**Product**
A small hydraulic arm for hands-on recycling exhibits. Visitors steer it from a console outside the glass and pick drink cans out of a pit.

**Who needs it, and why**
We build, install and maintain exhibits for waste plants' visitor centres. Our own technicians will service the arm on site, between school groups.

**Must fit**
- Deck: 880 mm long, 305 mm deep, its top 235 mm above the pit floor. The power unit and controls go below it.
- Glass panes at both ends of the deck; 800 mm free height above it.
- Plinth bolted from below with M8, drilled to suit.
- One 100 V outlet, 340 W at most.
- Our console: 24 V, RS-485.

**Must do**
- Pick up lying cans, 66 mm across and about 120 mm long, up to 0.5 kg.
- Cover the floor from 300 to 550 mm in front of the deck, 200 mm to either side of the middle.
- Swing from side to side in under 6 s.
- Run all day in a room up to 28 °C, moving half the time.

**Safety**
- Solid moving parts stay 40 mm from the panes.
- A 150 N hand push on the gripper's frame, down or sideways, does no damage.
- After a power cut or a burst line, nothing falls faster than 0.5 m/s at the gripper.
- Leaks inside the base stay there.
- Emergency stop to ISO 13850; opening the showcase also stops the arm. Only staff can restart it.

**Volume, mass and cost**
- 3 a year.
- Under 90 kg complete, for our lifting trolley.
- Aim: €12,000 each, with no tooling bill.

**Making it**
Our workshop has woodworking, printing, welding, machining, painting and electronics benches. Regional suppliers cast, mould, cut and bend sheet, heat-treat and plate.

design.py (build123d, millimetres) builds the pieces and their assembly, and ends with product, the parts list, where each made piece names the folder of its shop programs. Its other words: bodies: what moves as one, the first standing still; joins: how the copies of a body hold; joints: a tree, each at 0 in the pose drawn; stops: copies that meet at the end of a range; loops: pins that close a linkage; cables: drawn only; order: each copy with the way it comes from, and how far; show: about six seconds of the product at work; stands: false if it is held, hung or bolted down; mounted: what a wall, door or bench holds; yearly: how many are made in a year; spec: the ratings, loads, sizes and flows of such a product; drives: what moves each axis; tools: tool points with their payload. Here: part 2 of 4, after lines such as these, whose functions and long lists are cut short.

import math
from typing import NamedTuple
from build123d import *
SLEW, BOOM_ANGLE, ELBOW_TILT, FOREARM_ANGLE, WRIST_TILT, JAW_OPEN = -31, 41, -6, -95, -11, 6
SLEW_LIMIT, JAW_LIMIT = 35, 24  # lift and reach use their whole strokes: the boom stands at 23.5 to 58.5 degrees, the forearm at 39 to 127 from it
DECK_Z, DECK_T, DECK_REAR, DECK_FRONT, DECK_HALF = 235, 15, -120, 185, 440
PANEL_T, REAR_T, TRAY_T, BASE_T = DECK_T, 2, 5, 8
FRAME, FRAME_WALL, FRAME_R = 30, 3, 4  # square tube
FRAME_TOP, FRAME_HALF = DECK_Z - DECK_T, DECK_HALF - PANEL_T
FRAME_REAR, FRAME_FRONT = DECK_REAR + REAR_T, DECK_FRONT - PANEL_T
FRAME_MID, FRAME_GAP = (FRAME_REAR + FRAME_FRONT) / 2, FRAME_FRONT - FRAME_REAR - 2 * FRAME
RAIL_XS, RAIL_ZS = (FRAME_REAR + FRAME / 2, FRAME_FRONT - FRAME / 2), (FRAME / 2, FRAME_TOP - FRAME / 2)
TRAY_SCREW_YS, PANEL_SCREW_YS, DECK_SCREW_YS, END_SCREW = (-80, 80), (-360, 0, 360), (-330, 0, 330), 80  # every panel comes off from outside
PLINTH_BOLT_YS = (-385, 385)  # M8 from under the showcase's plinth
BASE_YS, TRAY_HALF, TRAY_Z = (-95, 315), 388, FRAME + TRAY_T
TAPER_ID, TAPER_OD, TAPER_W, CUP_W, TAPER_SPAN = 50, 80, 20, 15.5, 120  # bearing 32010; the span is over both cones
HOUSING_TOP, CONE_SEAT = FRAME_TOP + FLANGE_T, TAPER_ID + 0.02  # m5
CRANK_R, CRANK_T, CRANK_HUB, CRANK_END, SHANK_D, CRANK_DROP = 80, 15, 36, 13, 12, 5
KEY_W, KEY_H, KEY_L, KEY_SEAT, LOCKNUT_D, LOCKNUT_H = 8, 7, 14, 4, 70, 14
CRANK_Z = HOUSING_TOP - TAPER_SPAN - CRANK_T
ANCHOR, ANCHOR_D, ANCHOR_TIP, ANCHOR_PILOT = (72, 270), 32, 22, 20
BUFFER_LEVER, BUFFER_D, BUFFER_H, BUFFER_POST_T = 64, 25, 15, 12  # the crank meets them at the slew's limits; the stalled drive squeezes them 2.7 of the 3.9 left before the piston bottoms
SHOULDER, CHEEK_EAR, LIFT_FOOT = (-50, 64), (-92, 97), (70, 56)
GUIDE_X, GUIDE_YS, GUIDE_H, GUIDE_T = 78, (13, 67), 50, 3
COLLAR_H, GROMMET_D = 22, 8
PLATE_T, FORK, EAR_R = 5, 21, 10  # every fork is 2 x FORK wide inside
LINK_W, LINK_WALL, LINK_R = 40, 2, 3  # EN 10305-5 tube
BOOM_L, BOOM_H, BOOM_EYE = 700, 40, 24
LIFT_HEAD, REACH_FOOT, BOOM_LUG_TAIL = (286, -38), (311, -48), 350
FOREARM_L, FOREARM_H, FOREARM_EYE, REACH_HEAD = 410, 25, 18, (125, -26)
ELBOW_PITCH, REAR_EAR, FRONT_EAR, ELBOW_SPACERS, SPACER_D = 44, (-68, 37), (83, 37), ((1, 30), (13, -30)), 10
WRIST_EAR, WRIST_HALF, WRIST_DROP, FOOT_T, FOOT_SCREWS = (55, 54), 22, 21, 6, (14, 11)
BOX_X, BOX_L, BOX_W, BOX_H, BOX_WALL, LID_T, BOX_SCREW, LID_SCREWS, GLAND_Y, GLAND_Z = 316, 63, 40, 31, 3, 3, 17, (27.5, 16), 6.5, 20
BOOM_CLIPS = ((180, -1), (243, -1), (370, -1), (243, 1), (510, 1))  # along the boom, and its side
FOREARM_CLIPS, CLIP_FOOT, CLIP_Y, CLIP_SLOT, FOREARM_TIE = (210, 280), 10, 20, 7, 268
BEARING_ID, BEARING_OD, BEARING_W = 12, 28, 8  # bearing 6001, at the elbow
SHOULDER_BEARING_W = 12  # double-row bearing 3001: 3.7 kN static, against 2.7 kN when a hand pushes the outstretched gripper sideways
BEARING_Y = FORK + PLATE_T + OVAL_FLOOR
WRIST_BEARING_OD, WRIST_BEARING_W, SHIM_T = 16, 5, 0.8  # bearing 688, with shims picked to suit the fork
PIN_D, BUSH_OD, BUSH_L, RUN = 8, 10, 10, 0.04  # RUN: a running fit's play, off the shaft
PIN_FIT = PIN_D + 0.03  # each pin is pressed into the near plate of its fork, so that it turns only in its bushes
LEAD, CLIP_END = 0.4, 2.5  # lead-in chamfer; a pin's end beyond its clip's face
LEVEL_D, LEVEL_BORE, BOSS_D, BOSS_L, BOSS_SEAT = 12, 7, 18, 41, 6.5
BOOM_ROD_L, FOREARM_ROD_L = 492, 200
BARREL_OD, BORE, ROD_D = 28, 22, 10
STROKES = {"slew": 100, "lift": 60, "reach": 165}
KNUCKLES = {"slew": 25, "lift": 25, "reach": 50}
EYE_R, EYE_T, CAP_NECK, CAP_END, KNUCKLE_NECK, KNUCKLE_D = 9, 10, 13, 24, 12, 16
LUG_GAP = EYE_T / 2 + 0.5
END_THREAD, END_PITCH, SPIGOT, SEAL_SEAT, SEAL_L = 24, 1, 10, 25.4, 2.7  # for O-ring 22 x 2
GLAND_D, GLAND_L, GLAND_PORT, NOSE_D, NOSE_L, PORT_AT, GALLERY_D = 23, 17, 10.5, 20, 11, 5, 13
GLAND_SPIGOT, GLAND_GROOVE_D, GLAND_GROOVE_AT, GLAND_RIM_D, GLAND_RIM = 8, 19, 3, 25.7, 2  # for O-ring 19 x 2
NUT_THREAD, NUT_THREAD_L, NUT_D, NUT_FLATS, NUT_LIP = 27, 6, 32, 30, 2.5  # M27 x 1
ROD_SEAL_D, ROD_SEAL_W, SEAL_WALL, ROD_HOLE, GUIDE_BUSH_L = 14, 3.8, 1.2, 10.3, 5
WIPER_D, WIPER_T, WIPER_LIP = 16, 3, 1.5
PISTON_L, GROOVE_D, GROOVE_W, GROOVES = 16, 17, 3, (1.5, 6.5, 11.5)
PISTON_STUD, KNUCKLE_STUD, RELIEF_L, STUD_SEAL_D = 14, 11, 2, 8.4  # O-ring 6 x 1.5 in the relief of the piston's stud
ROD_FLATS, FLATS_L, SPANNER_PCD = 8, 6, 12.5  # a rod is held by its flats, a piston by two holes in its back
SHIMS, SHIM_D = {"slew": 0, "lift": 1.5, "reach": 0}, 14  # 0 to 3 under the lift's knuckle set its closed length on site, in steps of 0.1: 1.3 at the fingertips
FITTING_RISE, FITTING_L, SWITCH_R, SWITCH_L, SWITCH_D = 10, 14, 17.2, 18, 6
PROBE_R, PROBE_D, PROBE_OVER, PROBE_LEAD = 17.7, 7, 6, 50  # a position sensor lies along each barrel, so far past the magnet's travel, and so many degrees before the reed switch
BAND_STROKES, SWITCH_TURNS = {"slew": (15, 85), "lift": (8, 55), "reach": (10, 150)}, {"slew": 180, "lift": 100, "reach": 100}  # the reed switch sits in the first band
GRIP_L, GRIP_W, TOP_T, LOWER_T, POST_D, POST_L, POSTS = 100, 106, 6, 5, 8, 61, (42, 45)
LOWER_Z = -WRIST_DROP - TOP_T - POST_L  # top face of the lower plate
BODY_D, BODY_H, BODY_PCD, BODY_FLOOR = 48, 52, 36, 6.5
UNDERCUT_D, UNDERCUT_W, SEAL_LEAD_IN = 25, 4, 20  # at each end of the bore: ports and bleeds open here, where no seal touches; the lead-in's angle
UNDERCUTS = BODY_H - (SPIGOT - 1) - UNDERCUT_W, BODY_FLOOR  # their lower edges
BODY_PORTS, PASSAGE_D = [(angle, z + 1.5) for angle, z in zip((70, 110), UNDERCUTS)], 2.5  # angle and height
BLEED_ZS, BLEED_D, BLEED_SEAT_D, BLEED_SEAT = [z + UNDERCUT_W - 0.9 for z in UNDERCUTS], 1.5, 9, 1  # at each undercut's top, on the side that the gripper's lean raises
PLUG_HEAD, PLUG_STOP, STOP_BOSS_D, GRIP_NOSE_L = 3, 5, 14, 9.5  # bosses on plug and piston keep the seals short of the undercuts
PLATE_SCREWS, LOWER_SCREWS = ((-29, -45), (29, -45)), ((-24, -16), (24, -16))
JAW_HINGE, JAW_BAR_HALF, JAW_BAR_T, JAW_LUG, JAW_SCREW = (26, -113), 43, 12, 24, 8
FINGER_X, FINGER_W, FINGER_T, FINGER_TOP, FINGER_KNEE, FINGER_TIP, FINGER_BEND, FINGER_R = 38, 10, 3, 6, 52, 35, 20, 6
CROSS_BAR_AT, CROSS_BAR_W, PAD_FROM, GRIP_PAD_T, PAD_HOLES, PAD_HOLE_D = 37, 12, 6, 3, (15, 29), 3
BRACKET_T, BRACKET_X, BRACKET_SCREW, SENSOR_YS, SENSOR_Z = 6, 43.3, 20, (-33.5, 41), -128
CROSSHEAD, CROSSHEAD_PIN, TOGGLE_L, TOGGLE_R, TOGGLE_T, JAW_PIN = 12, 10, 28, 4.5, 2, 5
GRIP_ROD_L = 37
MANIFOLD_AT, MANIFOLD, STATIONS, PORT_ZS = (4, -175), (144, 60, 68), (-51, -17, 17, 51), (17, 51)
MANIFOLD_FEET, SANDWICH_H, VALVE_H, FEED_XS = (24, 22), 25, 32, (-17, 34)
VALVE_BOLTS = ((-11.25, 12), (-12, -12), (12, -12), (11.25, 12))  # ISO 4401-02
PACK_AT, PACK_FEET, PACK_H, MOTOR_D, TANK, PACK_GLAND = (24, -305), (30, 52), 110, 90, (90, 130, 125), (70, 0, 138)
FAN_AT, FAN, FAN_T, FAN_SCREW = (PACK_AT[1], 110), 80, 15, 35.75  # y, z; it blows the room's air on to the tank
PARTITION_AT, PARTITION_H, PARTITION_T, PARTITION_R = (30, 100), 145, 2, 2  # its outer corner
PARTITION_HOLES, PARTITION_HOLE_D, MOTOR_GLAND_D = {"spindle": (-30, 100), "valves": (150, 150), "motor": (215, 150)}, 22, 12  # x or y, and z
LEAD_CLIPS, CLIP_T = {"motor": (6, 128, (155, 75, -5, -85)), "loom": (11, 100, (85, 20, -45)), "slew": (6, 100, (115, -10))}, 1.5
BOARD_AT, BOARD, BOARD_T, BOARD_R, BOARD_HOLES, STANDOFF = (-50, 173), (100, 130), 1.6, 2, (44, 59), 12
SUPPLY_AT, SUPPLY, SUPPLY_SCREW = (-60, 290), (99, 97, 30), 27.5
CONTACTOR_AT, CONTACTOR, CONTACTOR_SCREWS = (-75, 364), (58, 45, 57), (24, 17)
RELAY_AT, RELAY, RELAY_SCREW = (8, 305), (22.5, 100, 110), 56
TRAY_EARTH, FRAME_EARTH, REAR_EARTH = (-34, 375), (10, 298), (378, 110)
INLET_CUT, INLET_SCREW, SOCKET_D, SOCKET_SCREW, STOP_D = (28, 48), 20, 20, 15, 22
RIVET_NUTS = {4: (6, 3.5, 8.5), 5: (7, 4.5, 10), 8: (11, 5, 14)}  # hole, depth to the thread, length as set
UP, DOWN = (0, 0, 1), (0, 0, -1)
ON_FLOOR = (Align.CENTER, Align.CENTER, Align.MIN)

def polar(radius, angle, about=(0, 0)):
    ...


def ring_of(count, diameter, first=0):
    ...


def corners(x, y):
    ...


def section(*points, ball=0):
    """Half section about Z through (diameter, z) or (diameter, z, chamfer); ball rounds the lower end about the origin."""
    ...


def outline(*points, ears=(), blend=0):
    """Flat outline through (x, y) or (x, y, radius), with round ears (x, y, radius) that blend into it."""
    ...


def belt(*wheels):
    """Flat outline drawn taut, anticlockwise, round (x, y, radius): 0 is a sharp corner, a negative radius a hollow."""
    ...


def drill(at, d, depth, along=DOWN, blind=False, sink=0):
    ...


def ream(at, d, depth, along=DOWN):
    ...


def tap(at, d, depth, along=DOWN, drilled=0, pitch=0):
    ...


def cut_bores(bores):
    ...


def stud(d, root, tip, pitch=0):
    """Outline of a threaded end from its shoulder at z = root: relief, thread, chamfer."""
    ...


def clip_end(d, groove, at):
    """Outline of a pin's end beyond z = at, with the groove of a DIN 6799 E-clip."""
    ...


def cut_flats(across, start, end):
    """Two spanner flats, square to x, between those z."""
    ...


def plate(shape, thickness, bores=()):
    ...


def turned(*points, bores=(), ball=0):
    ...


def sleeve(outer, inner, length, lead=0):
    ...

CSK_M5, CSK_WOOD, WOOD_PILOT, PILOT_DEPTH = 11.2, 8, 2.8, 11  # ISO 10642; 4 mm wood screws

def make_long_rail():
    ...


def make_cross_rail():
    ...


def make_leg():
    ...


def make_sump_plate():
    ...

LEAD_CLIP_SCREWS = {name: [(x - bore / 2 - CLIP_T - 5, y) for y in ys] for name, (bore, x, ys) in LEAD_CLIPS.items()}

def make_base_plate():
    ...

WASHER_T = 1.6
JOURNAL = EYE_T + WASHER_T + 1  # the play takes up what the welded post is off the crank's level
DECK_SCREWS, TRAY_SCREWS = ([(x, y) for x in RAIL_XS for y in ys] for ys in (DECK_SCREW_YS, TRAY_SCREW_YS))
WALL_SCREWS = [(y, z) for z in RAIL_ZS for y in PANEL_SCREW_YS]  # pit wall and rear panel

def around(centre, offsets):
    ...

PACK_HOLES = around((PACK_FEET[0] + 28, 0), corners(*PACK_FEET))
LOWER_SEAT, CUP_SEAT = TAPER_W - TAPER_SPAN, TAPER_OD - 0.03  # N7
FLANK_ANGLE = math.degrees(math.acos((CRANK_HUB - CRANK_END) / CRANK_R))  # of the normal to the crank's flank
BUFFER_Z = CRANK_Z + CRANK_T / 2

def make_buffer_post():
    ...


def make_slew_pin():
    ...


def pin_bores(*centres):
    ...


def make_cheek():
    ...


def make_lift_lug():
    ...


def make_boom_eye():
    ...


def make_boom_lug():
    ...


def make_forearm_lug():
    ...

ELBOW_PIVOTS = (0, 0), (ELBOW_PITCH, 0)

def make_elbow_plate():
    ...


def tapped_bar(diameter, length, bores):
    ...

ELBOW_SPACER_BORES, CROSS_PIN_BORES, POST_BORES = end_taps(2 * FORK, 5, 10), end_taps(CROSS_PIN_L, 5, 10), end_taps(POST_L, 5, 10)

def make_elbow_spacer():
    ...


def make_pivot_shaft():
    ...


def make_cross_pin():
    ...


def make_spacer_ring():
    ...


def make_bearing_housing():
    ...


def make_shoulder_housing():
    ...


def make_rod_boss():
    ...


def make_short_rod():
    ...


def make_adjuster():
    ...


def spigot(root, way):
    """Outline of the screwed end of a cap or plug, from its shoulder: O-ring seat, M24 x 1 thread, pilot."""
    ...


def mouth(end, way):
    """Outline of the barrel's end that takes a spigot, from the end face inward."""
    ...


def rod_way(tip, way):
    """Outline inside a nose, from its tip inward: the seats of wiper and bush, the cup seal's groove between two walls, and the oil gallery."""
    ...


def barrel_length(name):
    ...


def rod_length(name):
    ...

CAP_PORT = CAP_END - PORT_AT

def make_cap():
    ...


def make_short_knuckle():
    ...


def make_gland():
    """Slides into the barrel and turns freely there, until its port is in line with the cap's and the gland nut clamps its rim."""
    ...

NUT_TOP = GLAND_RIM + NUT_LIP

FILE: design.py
def make_gland_nut():
    core, lip = NUT_THREAD - END_PITCH, GLAND_D + 0.2
    inside = (lip, NUT_TOP, 0.3), (lip, GLAND_RIM), (core, GLAND_RIM), (core, 0), (NUT_THREAD, 0), (NUT_THREAD, -NUT_THREAD_L, 0.3)
    with BuildPart() as part:
        revolve(section((NUT_D, -NUT_THREAD_L, LEAD), (NUT_D, NUT_TOP, LEAD), *inside), Axis.Z)
        cut_flats(NUT_FLATS, -NUT_THREAD_L, NUT_TOP)
    return part.part


def make_guide_bush():
    return sleeve(ROD_SEAL_D + 0.05, ROD_D + 0.06, GUIDE_BUSH_L, 0.3)  # the bore closes as the bush is pressed in, and the rod grows by its chrome


GRIP_PISTON_L = PISTON_L + UNDERCUT_W
SPANNER_BORES = [drill((*p, 0), 2.5, 4, UP, blind=True) for p in ring_of(2, SPANNER_PCD, 90)]
PISTON_BORES, GRIP_PISTON_BORES = ([tap((0, 0, length), 8, length), *SPANNER_BORES] for length in (PISTON_L, GRIP_PISTON_L))


def piston_body(length, grooves_at, bores):
    """What is longer than PISTON_L is a boss round the rod's stud."""
    land = BORE - 0.08
    grooves = [p for z in grooves_at for p in ((land, z), (GROOVE_D, z), (GROOVE_D, z + GROOVE_W), (land, z + GROOVE_W))]
    boss = [(STOP_BOSS_D, PISTON_L), (STOP_BOSS_D, length, LEAD)] if length > PISTON_L else []
    seat = (STUD_SEAL_D, length, 0.2), (STUD_SEAL_D, length - RELIEF_L), (0, length - RELIEF_L)
    return turned((0, 0), (land, 0, LEAD), *grooves, (land, PISTON_L, LEAD), *boss, *seat, bores=bores)


def make_piston():
    return piston_body(PISTON_L, GROOVES, PISTON_BORES)


def make_grip_piston():
    return piston_body(GRIP_PISTON_L, GROOVES[::2], GRIP_PISTON_BORES)


def piston_rod(length):
    ground = (ROD_D - 2 * RUN, 0), (ROD_D - 2 * RUN, length, 0.3)
    with BuildPart() as part:
        revolve(section((0, -PISTON_STUD), *stud(8, 0, -PISTON_STUD)[::-1], *ground, *stud(8, length, length + KNUCKLE_STUD), (0, length + KNUCKLE_STUD)), Axis.Z)
        cut_flats(ROD_FLATS, length - FLATS_L, length)  # they stay outside the wiper
    return part.part


def make_slew_rod():
    return piston_rod(rod_length("slew"))


def make_lift_rod():
    return piston_rod(rod_length("lift"))


def make_reach_rod():
    return piston_rod(rod_length("reach"))


def make_grip_rod():
    return piston_rod(GRIP_ROD_L)


CLEVIS_GRIP, TOGGLE_GRIP = 2 * (LUG_GAP + PLATE_T) + 0.6, CROSSHEAD + 2 * TOGGLE_T + 1


def make_clevis_pin():
    return turned((0, -2), (11, -2, LEAD), (11, 0), (PIN_FIT, 0), (PIN_FIT, PLATE_T), (PIN_D - RUN, PLATE_T), *clip_end(PIN_D - RUN, 6, CLEVIS_GRIP))


# ---- Wrist and gripper
WRIST_PLATE_BORES = pin_bores((0, 0), WRIST_EAR)
WRIST_FOOT_BORES = [tap((*p, FOOT_T), 5, FOOT_T) for p in corners(*FOOT_SCREWS)]


def make_wrist_plate():
    return plate(belt((-WRIST_HALF, -WRIST_DROP, 0), (WRIST_HALF, -WRIST_DROP, 0), (WRIST_HALF + 12, -12, -12), (*WRIST_EAR, EAR_R + 1), (0, 0, WRIST_HALF)), PLATE_T, WRIST_PLATE_BORES)


def make_wrist_foot():
    return plate(outline(*corners(WRIST_HALF, FORK)), FOOT_T, WRIST_FOOT_BORES)


GRIP_HOSES = [polar(BODY_D / 2 + FITTING_RISE, angle) for angle, _ in BODY_PORTS]
BODY_BOLTS, BRACKET_BOLTS = ring_of(4, BODY_PCD, 45), corners(BRACKET_X + BRACKET_T / 2, BRACKET_SCREW)
TOP_PLATE_BORES = [drill((*p, TOP_T), 5.5, TOP_T) for p in corners(*POSTS) + corners(*FOOT_SCREWS)] + [drill((*p, TOP_T), GROMMET_D, TOP_T) for p in GRIP_HOSES] + [tap((*p, TOP_T), 4, TOP_T) for p in PLATE_SCREWS]
LOWER_PLATE_BORES = [
    ream((0, 0, LOWER_T), NOSE_D, LOWER_T),
    *[drill((*p, LOWER_T), d, LOWER_T) for d, spots in ((5.5, corners(*POSTS)), (4.5, BODY_BOLTS), (3.4, BRACKET_BOLTS)) for p in spots],
    *[tap((*p, LOWER_T), 4, LOWER_T) for p in LOWER_SCREWS],
]


def grip_outline():
    return outline(*[(*p, 2) for p in corners(GRIP_L / 2, GRIP_W / 2)])


def make_top_plate():
    return plate(grip_outline(), TOP_T, TOP_PLATE_BORES)


def make_lower_plate():
    return plate(grip_outline(), LOWER_T, LOWER_PLATE_BORES)


def make_post():
    return tapped_bar(POST_D, POST_L, POST_BORES)


# A bleed screw for each chamber, since this cylinder sweeps less than its hoses hold; the other three purge themselves at their strokes' ends.
# Each seals on a spot face. With the piston run to that end, the undercut is all that is left of the chamber, and the bleed leaves its top.
BLEED_X, BODY_WALL = BLEED_SEAT - BODY_D / 2, (BODY_D - UNDERCUT_D) / 2
BLEED_SEATS = [drill((-BODY_D / 2, 0, z), BLEED_SEAT_D, BLEED_SEAT, (1, 0, 0)) for z in BLEED_ZS]
PORT_MOUTHS = [((*polar(BODY_D / 2, angle), z), (*polar(-1, angle), 0)) for angle, z in BODY_PORTS]
GRIP_BODY_BORES = [
    *[tap((*p, 0), 4, 8.5, UP, 11) for p in BODY_BOLTS],
    *[bore for at, along in PORT_MOUTHS for bore in (drill(at, PASSAGE_D, BODY_WALL + 0.5, along), tap(at, 6, 6.5, along, 8.5))],
    *[bore for z in BLEED_ZS for bore in (drill((BLEED_X, 0, z), BLEED_D, BODY_WALL, (1, 0, 0)), tap((BLEED_X, 0, z), 4, 7.2, (1, 0, 0), 8.5))],
]
LEAD_IN = (END_THREAD, UNDERCUTS[0]), (BORE, UNDERCUTS[0] - (END_THREAD - BORE) / 2 / math.tan(math.radians(SEAL_LEAD_IN)))  # takes the seals' lips from 22.6 down to the bore


def make_grip_body():
    """Hard anodised all over, for the piston to run on."""
    outside = (NOSE_D - 0.05, -GRIP_NOSE_L, LEAD), (NOSE_D - 0.05, 0), (BODY_D, 0, 0.5), (BODY_D, BODY_H, 1)
    upper, lower = ([(UNDERCUT_D, z + UNDERCUT_W), (UNDERCUT_D, z)] for z in UNDERCUTS)
    bore = *mouth(BODY_H, -1)[:4], *upper, *LEAD_IN, (BORE, BODY_FLOOR + UNDERCUT_W), *lower, (ROD_HOLE, BODY_FLOOR)
    return turned(*outside, *bore, *rod_way(-GRIP_NOSE_L, 1)[-3::-1], bores=BLEED_SEATS + GRIP_BODY_BORES)


GRIP_PLUG_BORES = [drill((x, 0, PLUG_HEAD), 4, 4, blind=True) for x in (-7, 7)]  # for a pin spanner


def make_grip_plug():
    stop = -SPIGOT - PLUG_STOP
    return turned((0, stop), (STOP_BOSS_D, stop, LEAD), (STOP_BOSS_D, -SPIGOT), *spigot(0, -1)[::-1], (BARREL_OD, 0, 0.3), (BARREL_OD, PLUG_HEAD, LEAD), (0, PLUG_HEAD), bores=GRIP_PLUG_BORES)


CROSSHEAD_BORES = [tap((0, CROSSHEAD / 2, CROSSHEAD / 2), 8, CROSSHEAD, (0, -1, 0))] + [ream((x, 0, CROSSHEAD), JAW_PIN, CROSSHEAD) for x in (-CROSSHEAD_PIN, CROSSHEAD_PIN)]
TOGGLE_BORES = [ream((x, 0, TOGGLE_T), JAW_PIN, TOGGLE_T) for x in (0, TOGGLE_L)]


def make_crosshead():
    return plate(outline(*[(*p, 3) for p in corners(CROSSHEAD_PIN + 5, CROSSHEAD / 2)]), CROSSHEAD, CROSSHEAD_BORES)


def make_toggle():
    return plate(belt((0, 0, TOGGLE_R), (TOGGLE_L, 0, TOGGLE_R)), TOGGLE_T, TOGGLE_BORES)


def make_toggle_pin():
    return turned((0, -1.5), (7.5, -1.5, 0.3), (7.5, 0), (JAW_PIN - RUN, 0), *clip_end(JAW_PIN - RUN, 4, TOGGLE_GRIP))


BRACKET_TOP = LOWER_Z - LOWER_T
JAW_BRACKET_BORES = [
    *[ream((y, JAW_HINGE[1], BRACKET_T), JAW_PIN - 0.03, BRACKET_T) for y in (-JAW_HINGE[0], JAW_HINGE[0])],
    *[tap((y, SENSOR_Z, BRACKET_T), 5, BRACKET_T, pitch=0.5) for y in SENSOR_YS],
    *[tap((y, BRACKET_TOP, BRACKET_T / 2), 3, 7, (0, -1, 0), 9) for y in (-BRACKET_SCREW, BRACKET_SCREW)],
]


def make_jaw_bracket():
    toe = SENSOR_Z - 6
    half = [(32, BRACKET_TOP), (47, toe + 10, 5), (47, toe, 4), (27, toe, 4), (14, BRACKET_TOP - 14, 6)]
    return plate(outline(*half, *[(-p[0], *p[1:]) for p in half[::-1]]), BRACKET_T, JAW_BRACKET_BORES)


JAW_BAR_BORES = [
    *[drill((side * JAW_BAR_HALF, 0, JAW_BAR_T / 2), JAW_PIN + 0.1, 11, (-side, 0, 0), True, JAW_PIN + 0.9) for side in (-1, 1)],
    *[tap((x, -JAW_SCREW, JAW_BAR_T), 4, JAW_BAR_T) for x in (-FINGER_X, FINGER_X)],
    ream((CROSSHEAD / 2, -JAW_LUG, JAW_BAR_T / 2), JAW_PIN, CROSSHEAD, (-1, 0, 0)),
]


def make_jaw_bar():
    lug, wing = CROSSHEAD / 2, -JAW_SCREW - 5
    half = [(JAW_BAR_HALF, FINGER_TOP), (JAW_BAR_HALF, wing), (lug + 10, wing, 2), (lug + 10, -5, 2), (lug, -5), (lug, -JAW_LUG - 5)]
    return plate(outline(*half, *[(-p[0], *p[1:]) for p in half[::-1]]), JAW_BAR_T, JAW_BAR_BORES)


FINGER_HOLES = (JAW_SCREW, 4.5), (CROSS_BAR_AT, 3.4)
FINGER_KNEE_AT = Plane((FINGER_KNEE, 0, FINGER_T + FINGER_R)).rotated((0, -FINGER_BEND, 0)).location * Pos(0, 0, -FINGER_T - FINGER_R)  # where the tip's flat begins


def make_finger():
    with BuildPart() as part:
        with BuildSketch():
            with Locations((-FINGER_TOP, 0)):
                Rectangle(FINGER_TOP + FINGER_KNEE, FINGER_W, align=(Align.MIN, Align.CENTER))
            for x, d in FINGER_HOLES:
                with Locations((x, 0)):
                    Circle(d / 2, mode=Mode.SUBTRACT)
        extrude(amount=FINGER_T)
        revolve(part.faces().sort_by(Axis.X)[-1], Axis((FINGER_KNEE, 0, FINGER_T + FINGER_R), (0, -1, 0)), FINGER_BEND)
        with BuildSketch(FINGER_KNEE_AT):
            add(outline((0, -FINGER_W / 2), (FINGER_TIP, -FINGER_W / 2, 2), (FINGER_TIP, FINGER_W / 2, 2), (0, FINGER_W / 2)))
            with Locations(*[(x, 0) for x in PAD_HOLES]):
                Circle(PAD_HOLE_D / 2, mode=Mode.SUBTRACT)  # keys the pad's glue
        extrude(amount=FINGER_T)
    return part.part


CROSS_BAR_BORES = [tap((x, 0, FINGER_T), 3, FINGER_T) for x in (-FINGER_X, FINGER_X)]


def make_cross_bar():
    return plate(outline(*[(*p, 1) for p in corners(JAW_BAR_HALF, CROSS_BAR_W / 2)]), FINGER_T, CROSS_BAR_BORES)


def make_finger_pad():
    return plate(outline(*[(x, y, 2) for x, y in around(((PAD_FROM + FINGER_TIP) / 2, 0), corners((FINGER_TIP - PAD_FROM) / 2, FINGER_W / 2))]), GRIP_PAD_T)


BOX_GLANDS = (-1, GLAND_Y), (1, GLAND_Y), (1, -GLAND_Y)  # end of the box, y
JUNCTION_BOX_BORES = [
    *[tap((*p, BOX_H), 3, 8, DOWN, 10) for p in corners(*LID_SCREWS)],
    *[drill((x, 0, BOX_WALL), 4.5, BOX_WALL) for x in (-BOX_SCREW, BOX_SCREW)],
    *[tap((end * BOX_L / 2, y, GLAND_Z), 8, BOX_WALL + 1, (-end, 0, 0)) for end, y in BOX_GLANDS],
]


def box_outline():
    return outline(*[(*p, 3) for p in corners(BOX_L / 2, BOX_W / 2)])


def box_room():
    """The box's pocket, which leaves a boss in each corner."""
    x, y, bx, by = BOX_L / 2 - BOX_WALL, BOX_W / 2 - BOX_WALL, LID_SCREWS[0] - 5, LID_SCREWS[1] - 2
    corner = [(x, by - 1, 5.5), (bx, by - 1, 1), (bx - 4, y, 5.5)]
    half = corner + [(-p[0], *p[1:]) for p in corner[::-1]]
    return outline(*half, *[(-p[0], -p[1], p[2]) for p in half])


def make_junction_box():
    with BuildPart() as part:
        extrude(box_outline(), BOX_H, dir=UP)
        extrude(Pos(0, 0, BOX_WALL) * box_room(), BOX_H, dir=UP, mode=Mode.SUBTRACT)
        cut_bores(JUNCTION_BOX_BORES)
    return part.part


BOX_LID_BORES = [drill((*p, LID_T), 3.4, LID_T) for p in corners(*LID_SCREWS)]


def make_box_lid():
    return plate(box_outline(), LID_T, BOX_LID_BORES)


def make_valve_board():
    return plate(outline(*[(*p, BOARD_R) for p in corners(BOARD[0] / 2, BOARD[1] / 2)]), BOARD_T, [drill((*p, BOARD_T), 3.2, BOARD_T) for p in corners(*BOARD_HOLES)])


# ---- Bought parts
def screw(kind, d, length):
    across, high, key = {
        "ISO4762": {3: (5.5, 3, 2.5), 4: (7, 4, 3), 5: (8.5, 5, 4), 8: (13, 8, 6)},
        "ISO7380": {3: (5.7, 1.65, 2), 4: (7.6, 2.2, 2.5), 5: (9.5, 2.75, 3), 6: (10.5, 3.3, 4), 8: (14, 4.4, 5)},
        "ISO10642": {5: (CSK_M5, 0, 3)},
    }[kind][d]
    head = {
        "ISO4762": [(d, 0), (across, 0), (across, high, d / 10)],
        "ISO7380": [(d, 0), (across, 0), (across, 0.15 * high), (0.9 * across, 0.4 * high), (0.68 * across, 0.75 * high), (0.43 * across, high)],
        "ISO10642": [(d, (d - across) / 2), (across, 0)],
    }[kind]
    with BuildPart() as part:
        revolve(section((0, -length), (d, -length, d / 10), *head, (0, high)), Axis.Z)
        with BuildSketch(Plane.XY.offset(high)):
            RegularPolygon(key / 2, 6, major_radius=False)
        extrude(amount=-0.55 * high or -2, mode=Mode.SUBTRACT)
    return part.part


def make_wood_screw():
    with BuildPart() as part:
        revolve(section((0, -40), (0.3, -40), (4, -35.2), (4, -2), (CSK_WOOD, 0), (0, 0)), Axis.Z)
        for turn in (0, 90):
            Box(4.2, 0.9, 3.6, rotation=(0, 0, turn), mode=Mode.SUBTRACT)
    return part.part


def nut(d, flats, high):
    with BuildPart() as part:
        with BuildSketch():
            RegularPolygon(flats / 2, 6, major_radius=False)
        extrude(amount=high)
        revolve(section((d, 0), (1.16 * flats, 0, 0.08 * flats), (1.16 * flats, high, 0.08 * flats), (d, high)), Axis.Z, mode=Mode.INTERSECT)
    return part.part


def rivet_nut(d):
    hole, crumple, length = RIVET_NUTS[d]  # the bulge behind the wall is left off
    return turned((d + 0.4, 0), (hole + 1.4, 0), (hole, -0.7), (hole, -length, 0.3), (d, -length), (d, -crumple), (d + 0.4, -crumple))


def e_clip(groove, outer):
    with BuildPart() as part:
        with BuildSketch():
            Circle(outer / 2)
            Circle(groove / 2, mode=Mode.SUBTRACT)
            Rectangle(outer, 0.86 * groove, align=(Align.MIN, Align.CENTER), mode=Mode.SUBTRACT)
        extrude(amount=0.7)
    return part.part


def o_ring(bore, cord):
    with BuildPart() as part:
        Torus((bore + cord) / 2, cord / 2)
    return part.part


def cup_seal(inner, outer, length, back):
    """A U-cup that opens toward +z; `back` is the diameter at which its heel stands clear."""
    mid = (inner + outer) / 2
    heel = [(inner, 0), (back, 0)] if back > mid else [(back, 0), (outer, 0)]
    return turned(*heel, (outer, length - 0.5), (outer, length), (mid + 0.8, length), (mid, length / 2), (mid - 0.8, length), (inner, length), (inner, length - 0.5))


def make_rod_wiper():
    """Its steel case lies in z < 0, and its lip stands out."""
    return turned((ROD_D + 2, -WIPER_T), (WIPER_D, -WIPER_T, 0.3), (WIPER_D, 0), (ROD_D + 2.5, 0), (ROD_D + 0.6, WIPER_LIP), (ROD_D - 0.4, WIPER_LIP), (ROD_D + 0.4, 0))


def make_buffer():
    return turned((0, -10), (6, -10, 0.6), (6, 0), (BUFFER_D, 0), (BUFFER_D, BUFFER_H, 1), (0, BUFFER_H))


def make_taper_cup():
    return turned((TAPER_OD, 0, 0.5), (TAPER_OD, CUP_W), (76, CUP_W), (69, 0))


def make_taper_cone():
    return turned((TAPER_ID, 0, 0.5), (62, 0), (62, 1), (69.35, 1), (75.9, CUP_W), (66, CUP_W + 2), (66, TAPER_W), (TAPER_ID, TAPER_W, 0.5))


def make_lock_nut():
    with BuildPart() as part:
        revolve(section((TAPER_ID, 0), (LOCKNUT_D, 0, 0.5), (LOCKNUT_D, LOCKNUT_H, 3), (TAPER_ID, LOCKNUT_H)), Axis.Z)
        with PolarLocations(LOCKNUT_D / 2, 4):
            Box(5, 6, LOCKNUT_H, align=ON_FLOOR, mode=Mode.SUBTRACT)
    return part.part


def make_key():
    return plate(outline(*corners(KEY_L / 2, KEY_W / 2)), KEY_H)


def make_elbow_fitting():
    """Screws in along -z; the hose leaves along +x."""
    with BuildPart() as part:
        revolve(section((0, -5), (6, -5, LEAD), (6, 0), (8, 0), (8, FITTING_RISE + 4.5, 1), (0, FITTING_RISE + 4.5)), Axis.Z)
        with BuildSketch():
            RegularPolygon(4.5, 6, major_radius=False)
        extrude(amount=3.5)
        with BuildSketch(Plane.YZ), Locations((0, FITTING_RISE)):
            Circle(3.8)
        extrude(amount=7)
        with BuildSketch(Plane.YZ.offset(7)), Locations((0, FITTING_RISE)):
            RegularPolygon(4.5, 6, major_radius=False)
        extrude(amount=FITTING_L - 7)
        cut_bores([drill((0, 0, -5), 3, FITTING_RISE + 7, UP), drill((FITTING_L, 0, FITTING_RISE), 3.2, FITTING_L, (-1, 0, 0))])
    return part.part


G_EIGHTH, UNION_L = (9.728, 0.907), 16  # ISO 228 G1/8


def make_union():
    with BuildPart() as part:
        revolve(section((4, -7), (G_EIGHTH[0], -7, 0.5), (G_EIGHTH[0], 0), (12, 0), (12, UNION_L, 1), (4, UNION_L)), Axis.Z)
        with BuildSketch():
            RegularPolygon(7, 6, major_radius=False)
            Circle(3, mode=Mode.SUBTRACT)
        extrude(amount=5)
    return part.part


def make_switch_band():
    """With a loop for the reed switch on +x, and one for the position sensor."""
    with BuildPart() as part:
        with BuildSketch():
            Circle(BARREL_OD / 2 + 0.5)
            for at, d in (((SWITCH_R, 0), SWITCH_D), (polar(PROBE_R, -PROBE_LEAD), PROBE_D)):
                with Locations(at):
                    Circle(d / 2 + 1)
                    Circle(d / 2, mode=Mode.SUBTRACT)
            Circle(BARREL_OD / 2, mode=Mode.SUBTRACT)
        extrude(amount=2.5, both=True)
    return part.part


def probe_length(name):
    return STROKES[name] + 2 * PROBE_OVER


def probe(name):
    return tapped_bar(PROBE_D, probe_length(name), ())


def lead_clip(name):
    """A P-clip: its loop lies over the origin, round a lead that runs along y."""
    bore, x, _ = LEAD_CLIPS[name]
    radius, screw_x = bore / 2 + CLIP_T, LEAD_CLIP_SCREWS[name][0][0] - x
    with BuildPart() as part:
        with BuildSketch(Plane.XZ):
            Rectangle(5 - screw_x, CLIP_T, align=(Align.MAX, Align.MIN))
            with Locations((0, radius)):
                Circle(radius)
                Circle(bore / 2, mode=Mode.SUBTRACT)
        extrude(amount=5, both=True)
        cut_bores([drill((screw_x, 0, CLIP_T), 4.5, CLIP_T)])
    return part.part


def make_motor_gland():
    with BuildPart() as part:
        revolve(section((6.5, -8), (MOTOR_GLAND_D, -8), (MOTOR_GLAND_D, 5.5), (16.7, 5.5), (16.7, 16), (MOTOR_GLAND_D, 22), (6.5, 22)), Axis.Z)
        with BuildSketch():
            RegularPolygon(7.5, 6, major_radius=False)
            Circle(4, mode=Mode.SUBTRACT)
        extrude(amount=3.5)
    return part.part


def make_forearm_tie():
    """Round the forearm's tube, with its tail toward the near side."""
    with BuildPart() as part:
        with BuildSketch(Plane.YZ):
            RectangleRounded(LINK_W + 1.6, FOREARM_H + 1.6, LINK_R + 0.8)
            with Locations((-LINK_W / 2, FOREARM_H / 2 - LINK_R)):
                Rectangle(20, 0.8, align=(Align.MAX, Align.CENTER))
            RectangleRounded(LINK_W, FOREARM_H, LINK_R, mode=Mode.SUBTRACT)
        extrude(amount=1.5, both=True)
    return part.part


def make_hose_clip():
    """A P-clip: screwed down at the origin, with its loop toward +y."""
    loop, high = CLIP_Y - CLIP_FOOT, 20
    with BuildPart() as part:
        with BuildSketch(Plane.YZ):
            with Locations((-5, 0)):
                Rectangle(loop + 5, 1.5, align=Align.MIN)
            with Locations((loop, high / 2)):
                RectangleRounded(CLIP_SLOT + 3, high, 4)
                RectangleRounded(CLIP_SLOT, high - 3, 2.5, mode=Mode.SUBTRACT)
        extrude(amount=7, both=True)
        cut_bores([drill((0, 0, 1.5), 4.5, 1.5)])
    return part.part


def grommet(wall, hole=GROMMET_D, bore=6.2):
    lips = (hole + 1.2, -wall - 1.5, 0.5), (hole + 1.2, -wall), (hole, -wall), (hole, 0), (hole + 2, 0), (hole + 2, 1.5, 0.5)
    return turned((bore, -wall - 1.5, 0.3), *lips, (bore, 1.5, 0.3))


def tape(across, high, width, flag):
    """Round hoses or a lead that run along x, with its flag toward -z."""
    with BuildPart() as part:
        with BuildSketch(Plane.YZ):
            RectangleRounded(across + 1.6, high + 1.6, across / 2 + 0.7)
            Rectangle(1, flag, align=(Align.CENTER, Align.MAX))
            RectangleRounded(across, high, across / 2 - 0.1, mode=Mode.SUBTRACT)
        extrude(amount=width / 2, both=True)
    return part.part


def make_hose_tag():
    return tape(6.2, 12.8, 14, 30)


def make_hose_tie():
    return tape(6.2, 12.8, 3, 12)


def make_lead_tag():
    return tape(3.2, 3.2, 14, 20)


MANIFOLD_PORTS = [((x, MANIFOLD[1] / 2, z), (0, 1, 0)) for x in STATIONS for z in PORT_ZS] + [((x, -MANIFOLD[1] / 2, PORT_ZS[1]), (0, -1, 0)) for x in FEED_XS]
PACK_PORTS = [((0, y, PACK_H), UP) for y in (-2, -34)]


def port_bores(ports):
    return [tap(at, G_EIGHTH[0], 9, tuple(-v for v in out), pitch=G_EIGHTH[1]) for at, out in ports]


MANIFOLD_BORES = [
    *port_bores(MANIFOLD_PORTS),
    *[tap((x + dx, dy, MANIFOLD[2]), 5, 16) for x in STATIONS for dx, dy in VALVE_BOLTS],
    *[tap((MANIFOLD[0] / 2, y, MANIFOLD[2] / 2 + z), 5, 13, (-1, 0, 0)) for z, y in corners(*MANIFOLD_FEET)],
]
VALVE_PORTS = (0, 7.7), (0, -7.7), (-9, 0), (9, 0)  # A, B, P, T of ISO 4401-02


def make_manifold():
    with BuildPart() as part:
        Box(*MANIFOLD, align=ON_FLOOR)
        cut_bores(MANIFOLD_BORES)
        cut_bores([drill((*p, MANIFOLD[2]), 4, 12) for x in STATIONS for p in around((x, 0), VALVE_PORTS)])
    return part.part


def valve_block(high, length, ends):
    """A valve body on the ISO 4401-02 pattern, with a round part (diameter, length) at each end."""
    with BuildPart() as part:
        Box(32, length, high, align=ON_FLOOR)
        for side, (d, reach) in zip((1, -1), ends):
            with BuildSketch(Plane((0, side * length / 2, high / 2), z_dir=(0, side, 0))):
                Circle(d / 2)
            extrude(amount=reach)
        cut_bores([drill((*p, high), 5.3, high) for p in VALVE_BOLTS] + [drill((*p, 0), 4, SANDWICH_H, UP) for p in VALVE_PORTS])
    return part.part


def make_reducing_valve():
    return valve_block(SANDWICH_H, 60, ((20, 36), (16, 5)))


def make_lift_reducer():
    return valve_block(SANDWICH_H, 60, ((16, 5), (20, 36)))


def make_port_relief():
    return valve_block(SANDWICH_H, 60, ((18, 30), (18, 30)))


def make_holding_valve():
    return valve_block(SANDWICH_H, 70, ((14, 22), (14, 22)))


def make_solenoid_valve():
    with BuildPart() as part:
        add(valve_block(VALVE_H, 50, ((31, 42), (31, 42))))
        with Locations((0, 0, VALVE_H)):
            Box(14, 70, 14, align=ON_FLOOR)  # terminal box
    return part.part

def make_power_pack():
    """What needs tending faces the near end panel: filler, sight glass, gauge, filter and unloading valve."""
    block, tank_z = 36, 70
    tank_x = -(block + TANK[0]) / 2
    with BuildPart() as part:
        with Locations((-block / 2, 0, 0)):
            Box(block / 2 + PACK_HOLES[1][0] + 8, 2 * PACK_FEET[1] + 14, 4, align=(Align.MIN, Align.CENTER, Align.MIN))
        Box(block, MOTOR_D, PACK_H, align=ON_FLOOR)  # pump block
        with BuildSketch(Plane.YZ.offset(block / 2)), Locations((0, 60)):
            Circle(MOTOR_D / 2)
        extrude(amount=110)  # motor
        with Locations((*PACK_GLAND[:2], 103)):
            Box(44, 40, 22, align=ON_FLOOR)  # terminal box
            Cylinder(8, PACK_GLAND[2] - 103, align=ON_FLOOR)  # its cable gland
        with BuildSketch(Plane.YZ.offset(-block / 2)), Locations((0, tank_z)):
            RectangleRounded(*TANK[1:], 14)
        extrude(amount=-TANK[0])  # tank
        with BuildSketch(Plane.XZ.offset(MOTOR_D / 2)):
            for z, d in ((22, 26), (55, 28), (91, 34)):
                with Locations((0, z)):
                    Circle(d / 2)
        extrude(amount=32)  # unloading valve, return filter, gauge
        with BuildSketch(Plane.XZ.offset(TANK[1] / 2)), Locations((tank_x, 85)):
            Circle(9)
        extrude(amount=4)  # sight glass
        with Locations(Pos(tank_x, 6 - TANK[1] / 2, 108) * Rot(70, 0, 0)):
            Cylinder(11, 22, align=ON_FLOOR)  # filler and breather
        cut_bores(port_bores(PACK_PORTS) + [drill((*p, 4), 5.5, 4) for p in PACK_HOLES])
    return part.part


def make_fan():
    with BuildPart() as part:
        with BuildSketch():
            RectangleRounded(FAN, FAN, 4)
            Circle(FAN / 2 - 2, mode=Mode.SUBTRACT)
            Circle(16)  # hub and struts; the blades are left off
            with PolarLocations(FAN / 4, 4, 45):
                Rectangle(FAN / 2, 3)
        extrude(amount=FAN_T)
        cut_bores([drill((*p, FAN_T), 3.4, FAN_T) for p in corners(FAN_SCREW, FAN_SCREW)])
    return part.part


def make_safety_relay():
    with BuildPart() as part:
        Box(RELAY[0], 2 * RELAY_SCREW + 10, 4, align=ON_FLOOR)
        Box(*RELAY, align=ON_FLOOR)
        cut_bores([drill((0, y, 4), 4.5, 4) for y in (-RELAY_SCREW, RELAY_SCREW)])
    return part.part


POWER_SUPPLY_BORES = [tap((0, y, 0), 3, 5, UP) for y in (-SUPPLY_SCREW, SUPPLY_SCREW)]


def make_power_supply():
    with BuildPart() as part:
        Box(*SUPPLY, align=ON_FLOOR)
        with Locations((SUPPLY[0] / 2, 0, SUPPLY[2])):
            Box(28, 60, 26, mode=Mode.SUBTRACT)  # covered terminals
        cut_bores(POWER_SUPPLY_BORES)
    return part.part


def make_contactor():
    with BuildPart() as part:
        Box(*CONTACTOR[:2], 4, align=ON_FLOOR)
        Box(38, *CONTACTOR[1:], align=ON_FLOOR)
        cut_bores([drill((*p, 4), 4.5, 4) for p in corners(*CONTACTOR_SCREWS)[::2]])
    return part.part


def make_mains_inlet():
    with BuildPart() as part:
        Box(2 * INLET_SCREW + 9, INLET_CUT[1] + 8, 3, align=ON_FLOOR)
        extrude(outline(*[(*p, 1.5) for p in corners(INLET_CUT[0] / 2, INLET_CUT[1] / 2)]), 30, dir=DOWN)
        with Locations((0, -11, 3)):
            Box(24, 16, 30, mode=Mode.SUBTRACT)  # IEC 60320 C14
        with Locations((0, 14, 3)):
            Box(19, 12, 3, align=ON_FLOOR)
        cut_bores([drill((x, 0, 3), 3.4, 3) for x in (-INLET_SCREW, INLET_SCREW)])
    return part.part


def make_console_socket():
    with BuildPart() as part:
        extrude(belt((-SOCKET_SCREW, 0, 4), (0, 0, 13), (SOCKET_SCREW, 0, 4), (0, 0, 13)), 3, dir=UP)
        revolve(section((0, -18), (SOCKET_D, -18), (SOCKET_D, 12), (16, 12), (16, 4), (0, 4)), Axis.Z)
        cut_bores([drill((x, 0, 3), 3.4, 3) for x in (-SOCKET_SCREW, SOCKET_SCREW)])
    return part.part


def make_stop_button():
    return turned((0, -40), (20, -40), (20, -14), (STOP_D, -14), (STOP_D, 0), (29, 0), (29, 8), (20, 8), (20, 16), (40, 16), (40, 26, 4), (0, 26))


def make_reset_switch():
    with BuildPart() as part:
        revolve(section((0, -40), (20, -40), (20, -14), (STOP_D, -14), (STOP_D, 0), (29, 0), (29, 8, 1), (18, 8), (18, 16, 1), (0, 16)), Axis.Z)
        with Locations((0, 0, 16)):
            Box(2, 8, 24, mode=Mode.SUBTRACT)  # keyway
    return part.part


def make_terminal_strip():
    with BuildPart() as part:
        Box(2 * BOX_SCREW + 10, 14, 3, align=ON_FLOOR)
        Box(24, 14, 13, align=ON_FLOOR)
        cut_bores([drill((x, 0, 3), 4.5, 3) for x in (-BOX_SCREW, BOX_SCREW)])
    return part.part


def make_earth_lug():
    return plate(belt((0, 0, 4.5), (14, 0, 2.5)), 0.8, [drill((0, 0, 0.8), 4.3, 0.8)])


# ---- Where the links stand: x along each, z across it in the arm's plane, y along the pivots
def link(frame, at, angle):
    return frame * Pos(at[0], 0, at[1]) * Rot(0, -angle, 0)


def point(frame, x=0, y=0, z=0):
    return (frame * Pos(x, y, z)).position


def pivot(frame, at=(0, 0)):
    return point(frame, at[0], 0, at[1])


def way(frame, x, y, z):
    return (point(frame, x, y, z) - point(frame)).normalized()


def facing(frame, at, out, x_dir=None):
    return frame * Plane(at, x_dir=x_dir, z_dir=out).location


def upright(frame, y):
    """A flat piece in the arm's plane, from y toward the viewer."""
    return frame * Pos(0, y, 0) * Rot(90, 0, 0)


def pair(frame, gap, thickness=PLATE_T):
    return [upright(frame, -gap), upright(frame, gap + thickness)]


def both_sides(pivots, y, turn=0):
    """On each side of each pivot, y from the middle and facing outward."""
    return [link(frame, at, turn) * Pos(0, side * y, 0) * Rot(-90 * side, 0, 0) for frame, at in pivots for side in (-1, 1)]


def between(start, end, pin):
    """z from start to end, y along the pins; and the distance."""
    return Plane(start, x_dir=Vector(pin).cross(end - start), z_dir=end - start).location, (end - start).length


WORLD = Location()
TABLE = Pos(0, 0, DECK_Z) * Rot(0, 0, SLEW)
BOOM = link(TABLE, SHOULDER, BOOM_ANGLE)
ELBOW = link(BOOM, (BOOM_L, 0), ELBOW_TILT - BOOM_ANGLE)
FOREARM = link(ELBOW, (ELBOW_PITCH, 0), FOREARM_ANGLE - ELBOW_TILT)
WRIST = link(FOREARM, (FOREARM_L, 0), WRIST_TILT - FOREARM_ANGLE)
SPINDLE = Pos(0, 0, HOUSING_TOP) * Rot(0, 0, SLEW)
CRANK = Pos(0, 0, CRANK_Z) * Rot(0, 0, SLEW)
ACROSS, FLIP = way(TABLE, 0, 1, 0), Rot(180, 0, 0)
SLEW_Z = CRANK_Z - CRANK_DROP - (JOURNAL - WASHER_T) / 2

CYLINDERS = {  # place and length, pin to pin
    "slew": between(Vector(*ANCHOR, SLEW_Z), Vector(*polar(CRANK_R, SLEW), SLEW_Z), UP),
    "lift": between(pivot(TABLE, LIFT_FOOT), pivot(BOOM, LIFT_HEAD), ACROSS),
    "reach": between(pivot(BOOM, REACH_FOOT), pivot(FOREARM, REACH_HEAD), ACROSS),
}
CAPS = {name: place for name, (place, _) in CYLINDERS.items()}
GLANDS = {name: CAPS[name] * Pos(0, 0, CAP_END + barrel_length(name)) for name in CAPS}
HEADS = {name: place * Pos(0, 0, length) * Rot(0, 180, 0) for name, (place, length) in CYLINDERS.items()}
RODS = {name: place * Pos(0, 0, length - KNUCKLES[name] - SHIMS[name] - rod_length(name)) for name, (place, length) in CYLINDERS.items()}
LEVELLERS = [between(pivot(TABLE, CHEEK_EAR), pivot(ELBOW, REAR_EAR), ACROSS), between(pivot(ELBOW, FRONT_EAR), pivot(WRIST, WRIST_EAR), ACROSS)]
LONG_RODS = [place * Pos(0, 0, length - BOSS_SEAT - rod) for (place, length), rod in zip(LEVELLERS, (BOOM_ROD_L, FOREARM_ROD_L))]
BOSSES = [facing(place, (0, 0, z), (0, 1, 0), toward) for place, length in LEVELLERS for z, toward in ((0, UP), (length, DOWN))]


def toggle_ends(jaw_angle):
    """y and z of a toggle's pin in the crosshead, and of its pin in the jaw."""
    y, z = polar(JAW_LUG, jaw_angle - 90, JAW_HINGE)
    return (CROSSHEAD_PIN, z + math.sqrt(TOGGLE_L**2 - (y - CROSSHEAD_PIN) ** 2)), (y, z)


HALVES = [WRIST * Rot(0, 0, 180), WRIST]  # near and far side of the gripper
JAWS = [half * Pos(0, *JAW_HINGE) * Rot(JAW_OPEN, 0, 0) for half in HALVES]
FINGERS = [facing(jaw, (x, JAW_BAR_T / 2 + FINGER_T, 0), (0, -1, 0), DOWN) for jaw in JAWS for x in (-FINGER_X, FINGER_X)]
TOGGLE_TOP, TOGGLE_END = toggle_ends(JAW_OPEN)
TOGGLES = [facing(half, (0, *TOGGLE_TOP), (1, 0, 0), Vector(0, *TOGGLE_END) - Vector(0, *TOGGLE_TOP)) for half in HALVES]
TOGGLE_PINS = [place * Pos(x, 0, -TOGGLE_GRIP / 2) for place in TOGGLES for x in (0, TOGGLE_L)]
BRACKETS = [facing(half, (BRACKET_X, 0, 0), (1, 0, 0), (0, 1, 0)) for half in HALVES]
SENSORS = [place * Pos(y, SENSOR_Z, 0) for place, y in zip(BRACKETS, SENSOR_YS[::-1])]
GRIP_BODY = WRIST * Pos(0, 0, LOWER_Z)
RODS["grip"] = WRIST * Pos(0, 0, TOGGLE_TOP[1] + CROSSHEAD / 2 + GRIP_ROD_L) * FLIP
PISTONS = [place * Pos(0, 0, -(PISTON_L if name in STROKES else GRIP_PISTON_L)) for name, place in RODS.items()]
NOSES = [place * Pos(0, 0, GLAND_L + NOSE_L) for place in GLANDS.values()] + [GRIP_BODY * Pos(0, 0, -GRIP_NOSE_L) * FLIP]
BARREL_ENDS = [place * Pos(0, 0, CAP_END) for place in CAPS.values()] + [GRIP_BODY * Pos(0, 0, BODY_H) * FLIP]
OUTLETS = {"slew": (UP, UP), "lift": (UP, DOWN), "reach": (DOWN, DOWN)}  # where the elbows of cap and gland point
FITTINGS = [
    *[facing(place, at, (1, 0, 0), outlet) for name in CAPS for place, at, outlet in zip((CAPS[name], GLANDS[name]), ((BARREL_OD / 2, 0, CAP_PORT), (GLAND_D / 2, 0, GLAND_PORT)), OUTLETS[name])],
    *[facing(GRIP_BODY, (*polar(BODY_D / 2, angle), z), (*polar(1, angle), 0), UP) for angle, z in BODY_PORTS],
]
BLEEDERS = [facing(GRIP_BODY, (BLEED_X, 0, z), (-1, 0, 0)) for z in BLEED_ZS]
MAGNETS = {name: CAPS[name] * Pos(0, 0, CAP_END + SPIGOT + PISTON_L / 2) * Rot(0, 0, SWITCH_TURNS[name]) for name in CAPS}  # when closed, with x toward the reed switch
BANDS = [MAGNETS[name] * Pos(0, 0, z) for name in CAPS for z in BAND_STROKES[name]]
SWITCHES = {name: MAGNETS[name] * Pos(SWITCH_R, 0, BAND_STROKES[name][0]) for name in CAPS}
PROBES = {name: MAGNETS[name] * Pos(*polar(PROBE_R, -PROBE_LEAD), STROKES[name] / 2) for name in CAPS}
BUFFERS = [facing(Rot(0, 0, side * (SLEW_LIMIT + FLANK_ANGLE)), (CRANK_HUB + BUFFER_H, -side * BUFFER_LEVER, BUFFER_Z), (-1, 0, 0), UP) for side in (-1, 1)]
MAIN_PIVOTS = [(TABLE, SHOULDER), *[(ELBOW, p) for p in ELBOW_PIVOTS]]
SHOULDER_PIVOT, ELBOW_PAIR = MAIN_PIVOTS[:1], MAIN_PIVOTS[1:]
SHAFT_ENDS = both_sides(SHOULDER_PIVOT, BEARING_Y + SHOULDER_BEARING_W) + both_sides(ELBOW_PAIR, BEARING_Y + BEARING_W)
PINNED = [(TABLE, CHEEK_EAR), (ELBOW, REAR_EAR), (ELBOW, FRONT_EAR), (WRIST, WRIST_EAR), (WRIST, (0, 0))]
CLEVISES = [link(frame, at, 0) * Pos(0, -LUG_GAP - PLATE_T, 0) * Rot(-90, 0, 0) for frame, at in ((TABLE, LIFT_FOOT), (BOOM, LIFT_HEAD), (BOOM, REACH_FOOT), (FOREARM, REACH_HEAD))]
SLEW_PINS = [Pos(*ANCHOR, CRANK_Z) * FLIP, CRANK * Pos(CRANK_R, 0, 0) * FLIP]
TAPERS = [Pos(0, 0, HOUSING_TOP - TAPER_W), Pos(0, 0, HOUSING_TOP + LOWER_SEAT) * FLIP]
CLIPS = [facing(BOOM, (x, side * CLIP_FOOT, -BOOM_H / 2), DOWN, (-side, 0, 0)) for x, side in BOOM_CLIPS] + [facing(FOREARM, (x, -CLIP_FOOT, FOREARM_H / 2), UP, (1, 0, 0)) for x in FOREARM_CLIPS]
BOX = FOREARM * Pos(BOX_X, 0, -FOREARM_H / 2) * FLIP
CABLE_GLANDS = [facing(BOX, (end * BOX_L / 2, y, GLAND_Z), (end, 0, 0)) for end, y in BOX_GLANDS]
TAG = link(BOOM, (614, -17), -33) * Pos(0, -160, 0) * Rot(0, 0, -10)
TIE = link(FOREARM, (132, 15), 12) * Pos(0, -68, 0) * Rot(0, 0, 49)
LEAD_TAG = link(TABLE, (239, 94), -81) * Pos(0, -27, 0)
GUIDE = facing(TABLE, (GUIDE_X, 0, 0), (1, 0, 0), (0, 1, 0))
PIT_WALL = facing(WORLD, (FRAME_FRONT, 0, 0), (1, 0, 0), (0, 1, 0))
REAR_PANEL = facing(WORLD, (DECK_REAR, 0, 0), (1, 0, 0), (0, 1, 0))
END_PANEL, SERVICE_PANEL = (facing(WORLD, (FRAME_MID, side * FRAME_HALF, 0), (0, side, 0), (-side, 0, 0)) for side in (-1, 1))
MANIFOLD_PLACE, PACK_PLACE = facing(WORLD, (MANIFOLD_AT[0] - MANIFOLD[2] / 2, MANIFOLD_AT[1], TRAY_Z + MANIFOLD[0] / 2), (1, 0, 0), DOWN), Pos(*PACK_AT, TRAY_Z)
PARTITION = facing(WORLD, (*PARTITION_AT, TRAY_Z), (-1, 0, 0), (0, 1, 0))
PASSES = {  # the partition's two grommets and its gland, facing the oil's side
    name: facing(WORLD, (u, PARTITION_AT[1], z), (0, -1, 0), (1, 0, 0)) if name == "spindle" else facing(WORLD, (PARTITION_AT[0], u, z), (1, 0, 0), (0, 1, 0))
    for name, (u, z) in PARTITION_HOLES.items()
}
HANGERS = {name: [Pos(x, y, TRAY_Z) if name == "slew" else Pos(x, y, FRAME_TOP - BASE_T) * FLIP for y in ys] for name, (_, x, ys) in LEAD_CLIPS.items()}
STACKS = [MANIFOLD_PLACE * Pos(x, 0, MANIFOLD[2]) for x in STATIONS]  # grip, lift, reach, slew
UNIONS = [facing(place, *port) for place, ports in ((MANIFOLD_PLACE, MANIFOLD_PORTS), (PACK_PLACE, PACK_PORTS)) for port in ports]
BOARD_Z = FRAME + STANDOFF
EARTHS = [Pos(*TRAY_EARTH, TRAY_Z), Pos(*FRAME_EARTH, FRAME_TOP - BASE_T) * Rot(0, 0, 180) * FLIP, REAR_PANEL * Pos(*REAR_EARTH, REAR_T) * Rot(0, 0, 90)]


def on_rear(at, z=0):
    return REAR_PANEL * Pos(*at, -z) * Rot(0, 180, 0)


def on_service(at, z=0):
    return SERVICE_PANEL * Pos(*at, REAR_T + z)


if __name__ == "__main__":
    long_rail, cross_rail, leg, buffer_post = make_long_rail(), make_cross_rail(), make_leg(), make_buffer_post()
    cheek, lift_lug, boom_eye, boom_lug, forearm_lug = make_cheek(), make_lift_lug(), make_boom_eye(), make_boom_lug(), make_forearm_lug()
    elbow_plate, elbow_spacer, wrist_plate = make_elbow_plate(), make_elbow_spacer(), make_wrist_plate()
    housing, shaft, spacer_ring, cross_pin, clevis_pin = make_bearing_housing(), make_pivot_shaft(), make_spacer_ring(), make_cross_pin(), make_clevis_pin()
    boss, short_rod, adjuster = make_rod_boss(), make_short_rod(), make_adjuster()
    shoulder_housing, gland_nut, wiper, gland_ring = make_shoulder_housing(), make_gland_nut(), make_rod_wiper(), o_ring(GLAND_GROOVE_D, 2)
    cap, gland, piston, guide_bush, short_knuckle = make_cap(), make_gland(), make_piston(), make_guide_bush(), make_short_knuckle()
    post, bracket, jaw_bar, finger, cross_bar, pad = make_post(), make_jaw_bracket(), make_jaw_bar(), make_finger(), make_cross_bar(), make_finger_pad()
    toggle, toggle_pin, guide_grommet, plate_grommet = make_toggle(), make_toggle_pin(), grommet(GUIDE_T), grommet(TOP_T)
    taper_cup, taper_cone, buffer = make_taper_cup(), make_taper_cone(), make_buffer()
    outer_6001, inner_6001 = sleeve(BEARING_OD, 17.3, BEARING_W, 0.3), sleeve(17.1, BEARING_ID, BEARING_W)
    outer_3001, inner_3001 = sleeve(BEARING_OD, 17.3, SHOULDER_BEARING_W, 0.3), sleeve(17.1, BEARING_ID, SHOULDER_BEARING_W)
    outer_688, inner_688, shim = sleeve(WRIST_BEARING_OD, 10.8, WRIST_BEARING_W, 0.3), sleeve(10.6, PIN_D, WRIST_BEARING_W), sleeve(10.5, PIN_D + 0.1, SHIM_T)
    bush, end_ring, stud_ring, magnet = sleeve(BUSH_OD, PIN_D, BUSH_L, 0.2), o_ring(BORE, 2), o_ring(6, 1.5), sleeve(BORE - 1, GROOVE_D, GROOVE_W - 0.2)
    piston_seal, rod_seal = cup_seal(GROOVE_D, BORE + 0.6, GROOVE_W - 0.2, BORE - 0.4), cup_seal(ROD_D - 0.6, ROD_SEAL_D, 3.4, ROD_D + 0.3)
    fitting, union, band, reed, clip = make_elbow_fitting(), make_union(), make_switch_band(), tapped_bar(SWITCH_D, SWITCH_L, ()), make_hose_clip()
    sensor, dowel, cable_gland = tapped_bar(5, 24, ()), turned((0, 0), (JAW_PIN, 0, 0.5), (JAW_PIN, 16, 0.5), (0, 16)), turned((5.2, -5), (8, -5), (8, 0), (11, 0), (11, 13, 2), (5.2, 13))
    reducer, holder, valve, standoff = make_reducing_valve(), make_holding_valve(), make_solenoid_valve(), sleeve(4.2, 3, STANDOFF)
    relief, flange_socket, button_nut, partition_grommet = make_port_relief(), make_console_socket(), nut(STOP_D, 27, 5), grommet(PARTITION_T, PARTITION_HOLE_D, 18)
    bleeder, motor_clip, loom_clip, slew_clip = screw("ISO4762", 4, 6), lead_clip("motor"), lead_clip("loom"), lead_clip("slew")
    clip_6, clip_4, nut_m8, nut_m5 = e_clip(6, 12), e_clip(4, 9), nut(8, 13, 6.8), nut(5, 8, 2.5)
    csk_5x25, wood_screw = screw("ISO10642", 5, 25), make_wood_screw()
    button = {size: screw("ISO7380", *size) for size in ((3, 6), (3, 8), (3, 20), (4, 6), (4, 8), (4, 10), (4, 16), (5, 8), (5, 10), (5, 12), (5, 16), (6, 16), (8, 12))}
    socket = {size: screw("ISO4762", *size) for size in ((3, 10), (4, 12), (5, 12), (5, 120), (8, 16))}
    slew_pin, washer, nut_m3, lug, toothed = make_slew_pin(), sleeve(16, 8.4, WASHER_T), nut(3, 5.5, 2.4), make_earth_lug(), sleeve(8, 4.3, 0.5)
    rivet_nuts = {d: rivet_nut(d) for d in RIVET_NUTS}
    outside = FORK + PLATE_T

    assembly = Compound(children=[
        *[Pos(x, 0, z) * Rot(0, 0, turn) * long_rail for z in RAIL_ZS for x, turn in zip(RAIL_XS, (-90, 90))],  # Long rail
        *[Pos(FRAME_MID, side * (FRAME_HALF - FRAME / 2), z) * Rot(0, 0, 90 + 90 * side) * cross_rail for z in RAIL_ZS for side in (-1, 1)],  # Cross rail
        *[Pos(x, side * (FRAME_HALF - FRAME / 2), FRAME_TOP / 2) * Rot(0, 90, 0) * leg for x in RAIL_XS for side in (-1, 1)],  # Leg
        Pos(FRAME_MID, 0, FRAME_R) * make_sump_plate(),  # Sump plate-1
        *[Pos(x, y, 0) * FLIP * rivet_nuts[8] for x in RAIL_XS for y in PLINTH_BOLT_YS],  # Plinth rivet nut
        *[Pos(*p, FRAME) * rivet_nuts[5] for p in TRAY_SCREWS],  # Tray rivet nut
        *[on_rear(p, -REAR_T) * rivet_nuts[5] for p in WALL_SCREWS],  # Rear rivet nut
        *[PIT_WALL * Pos(*p) * rivet_nuts[5] for p in WALL_SCREWS],  # Wall rivet nut
        *[place * Pos(x, z) * rivet_nuts[5] for z in RAIL_ZS for place in (END_PANEL, SERVICE_PANEL) for x in (-END_SCREW, END_SCREW)],  # End rivet nut
        Pos(0, 0, FRAME_TOP - BASE_T) * make_base_plate(),  # Base plate-1
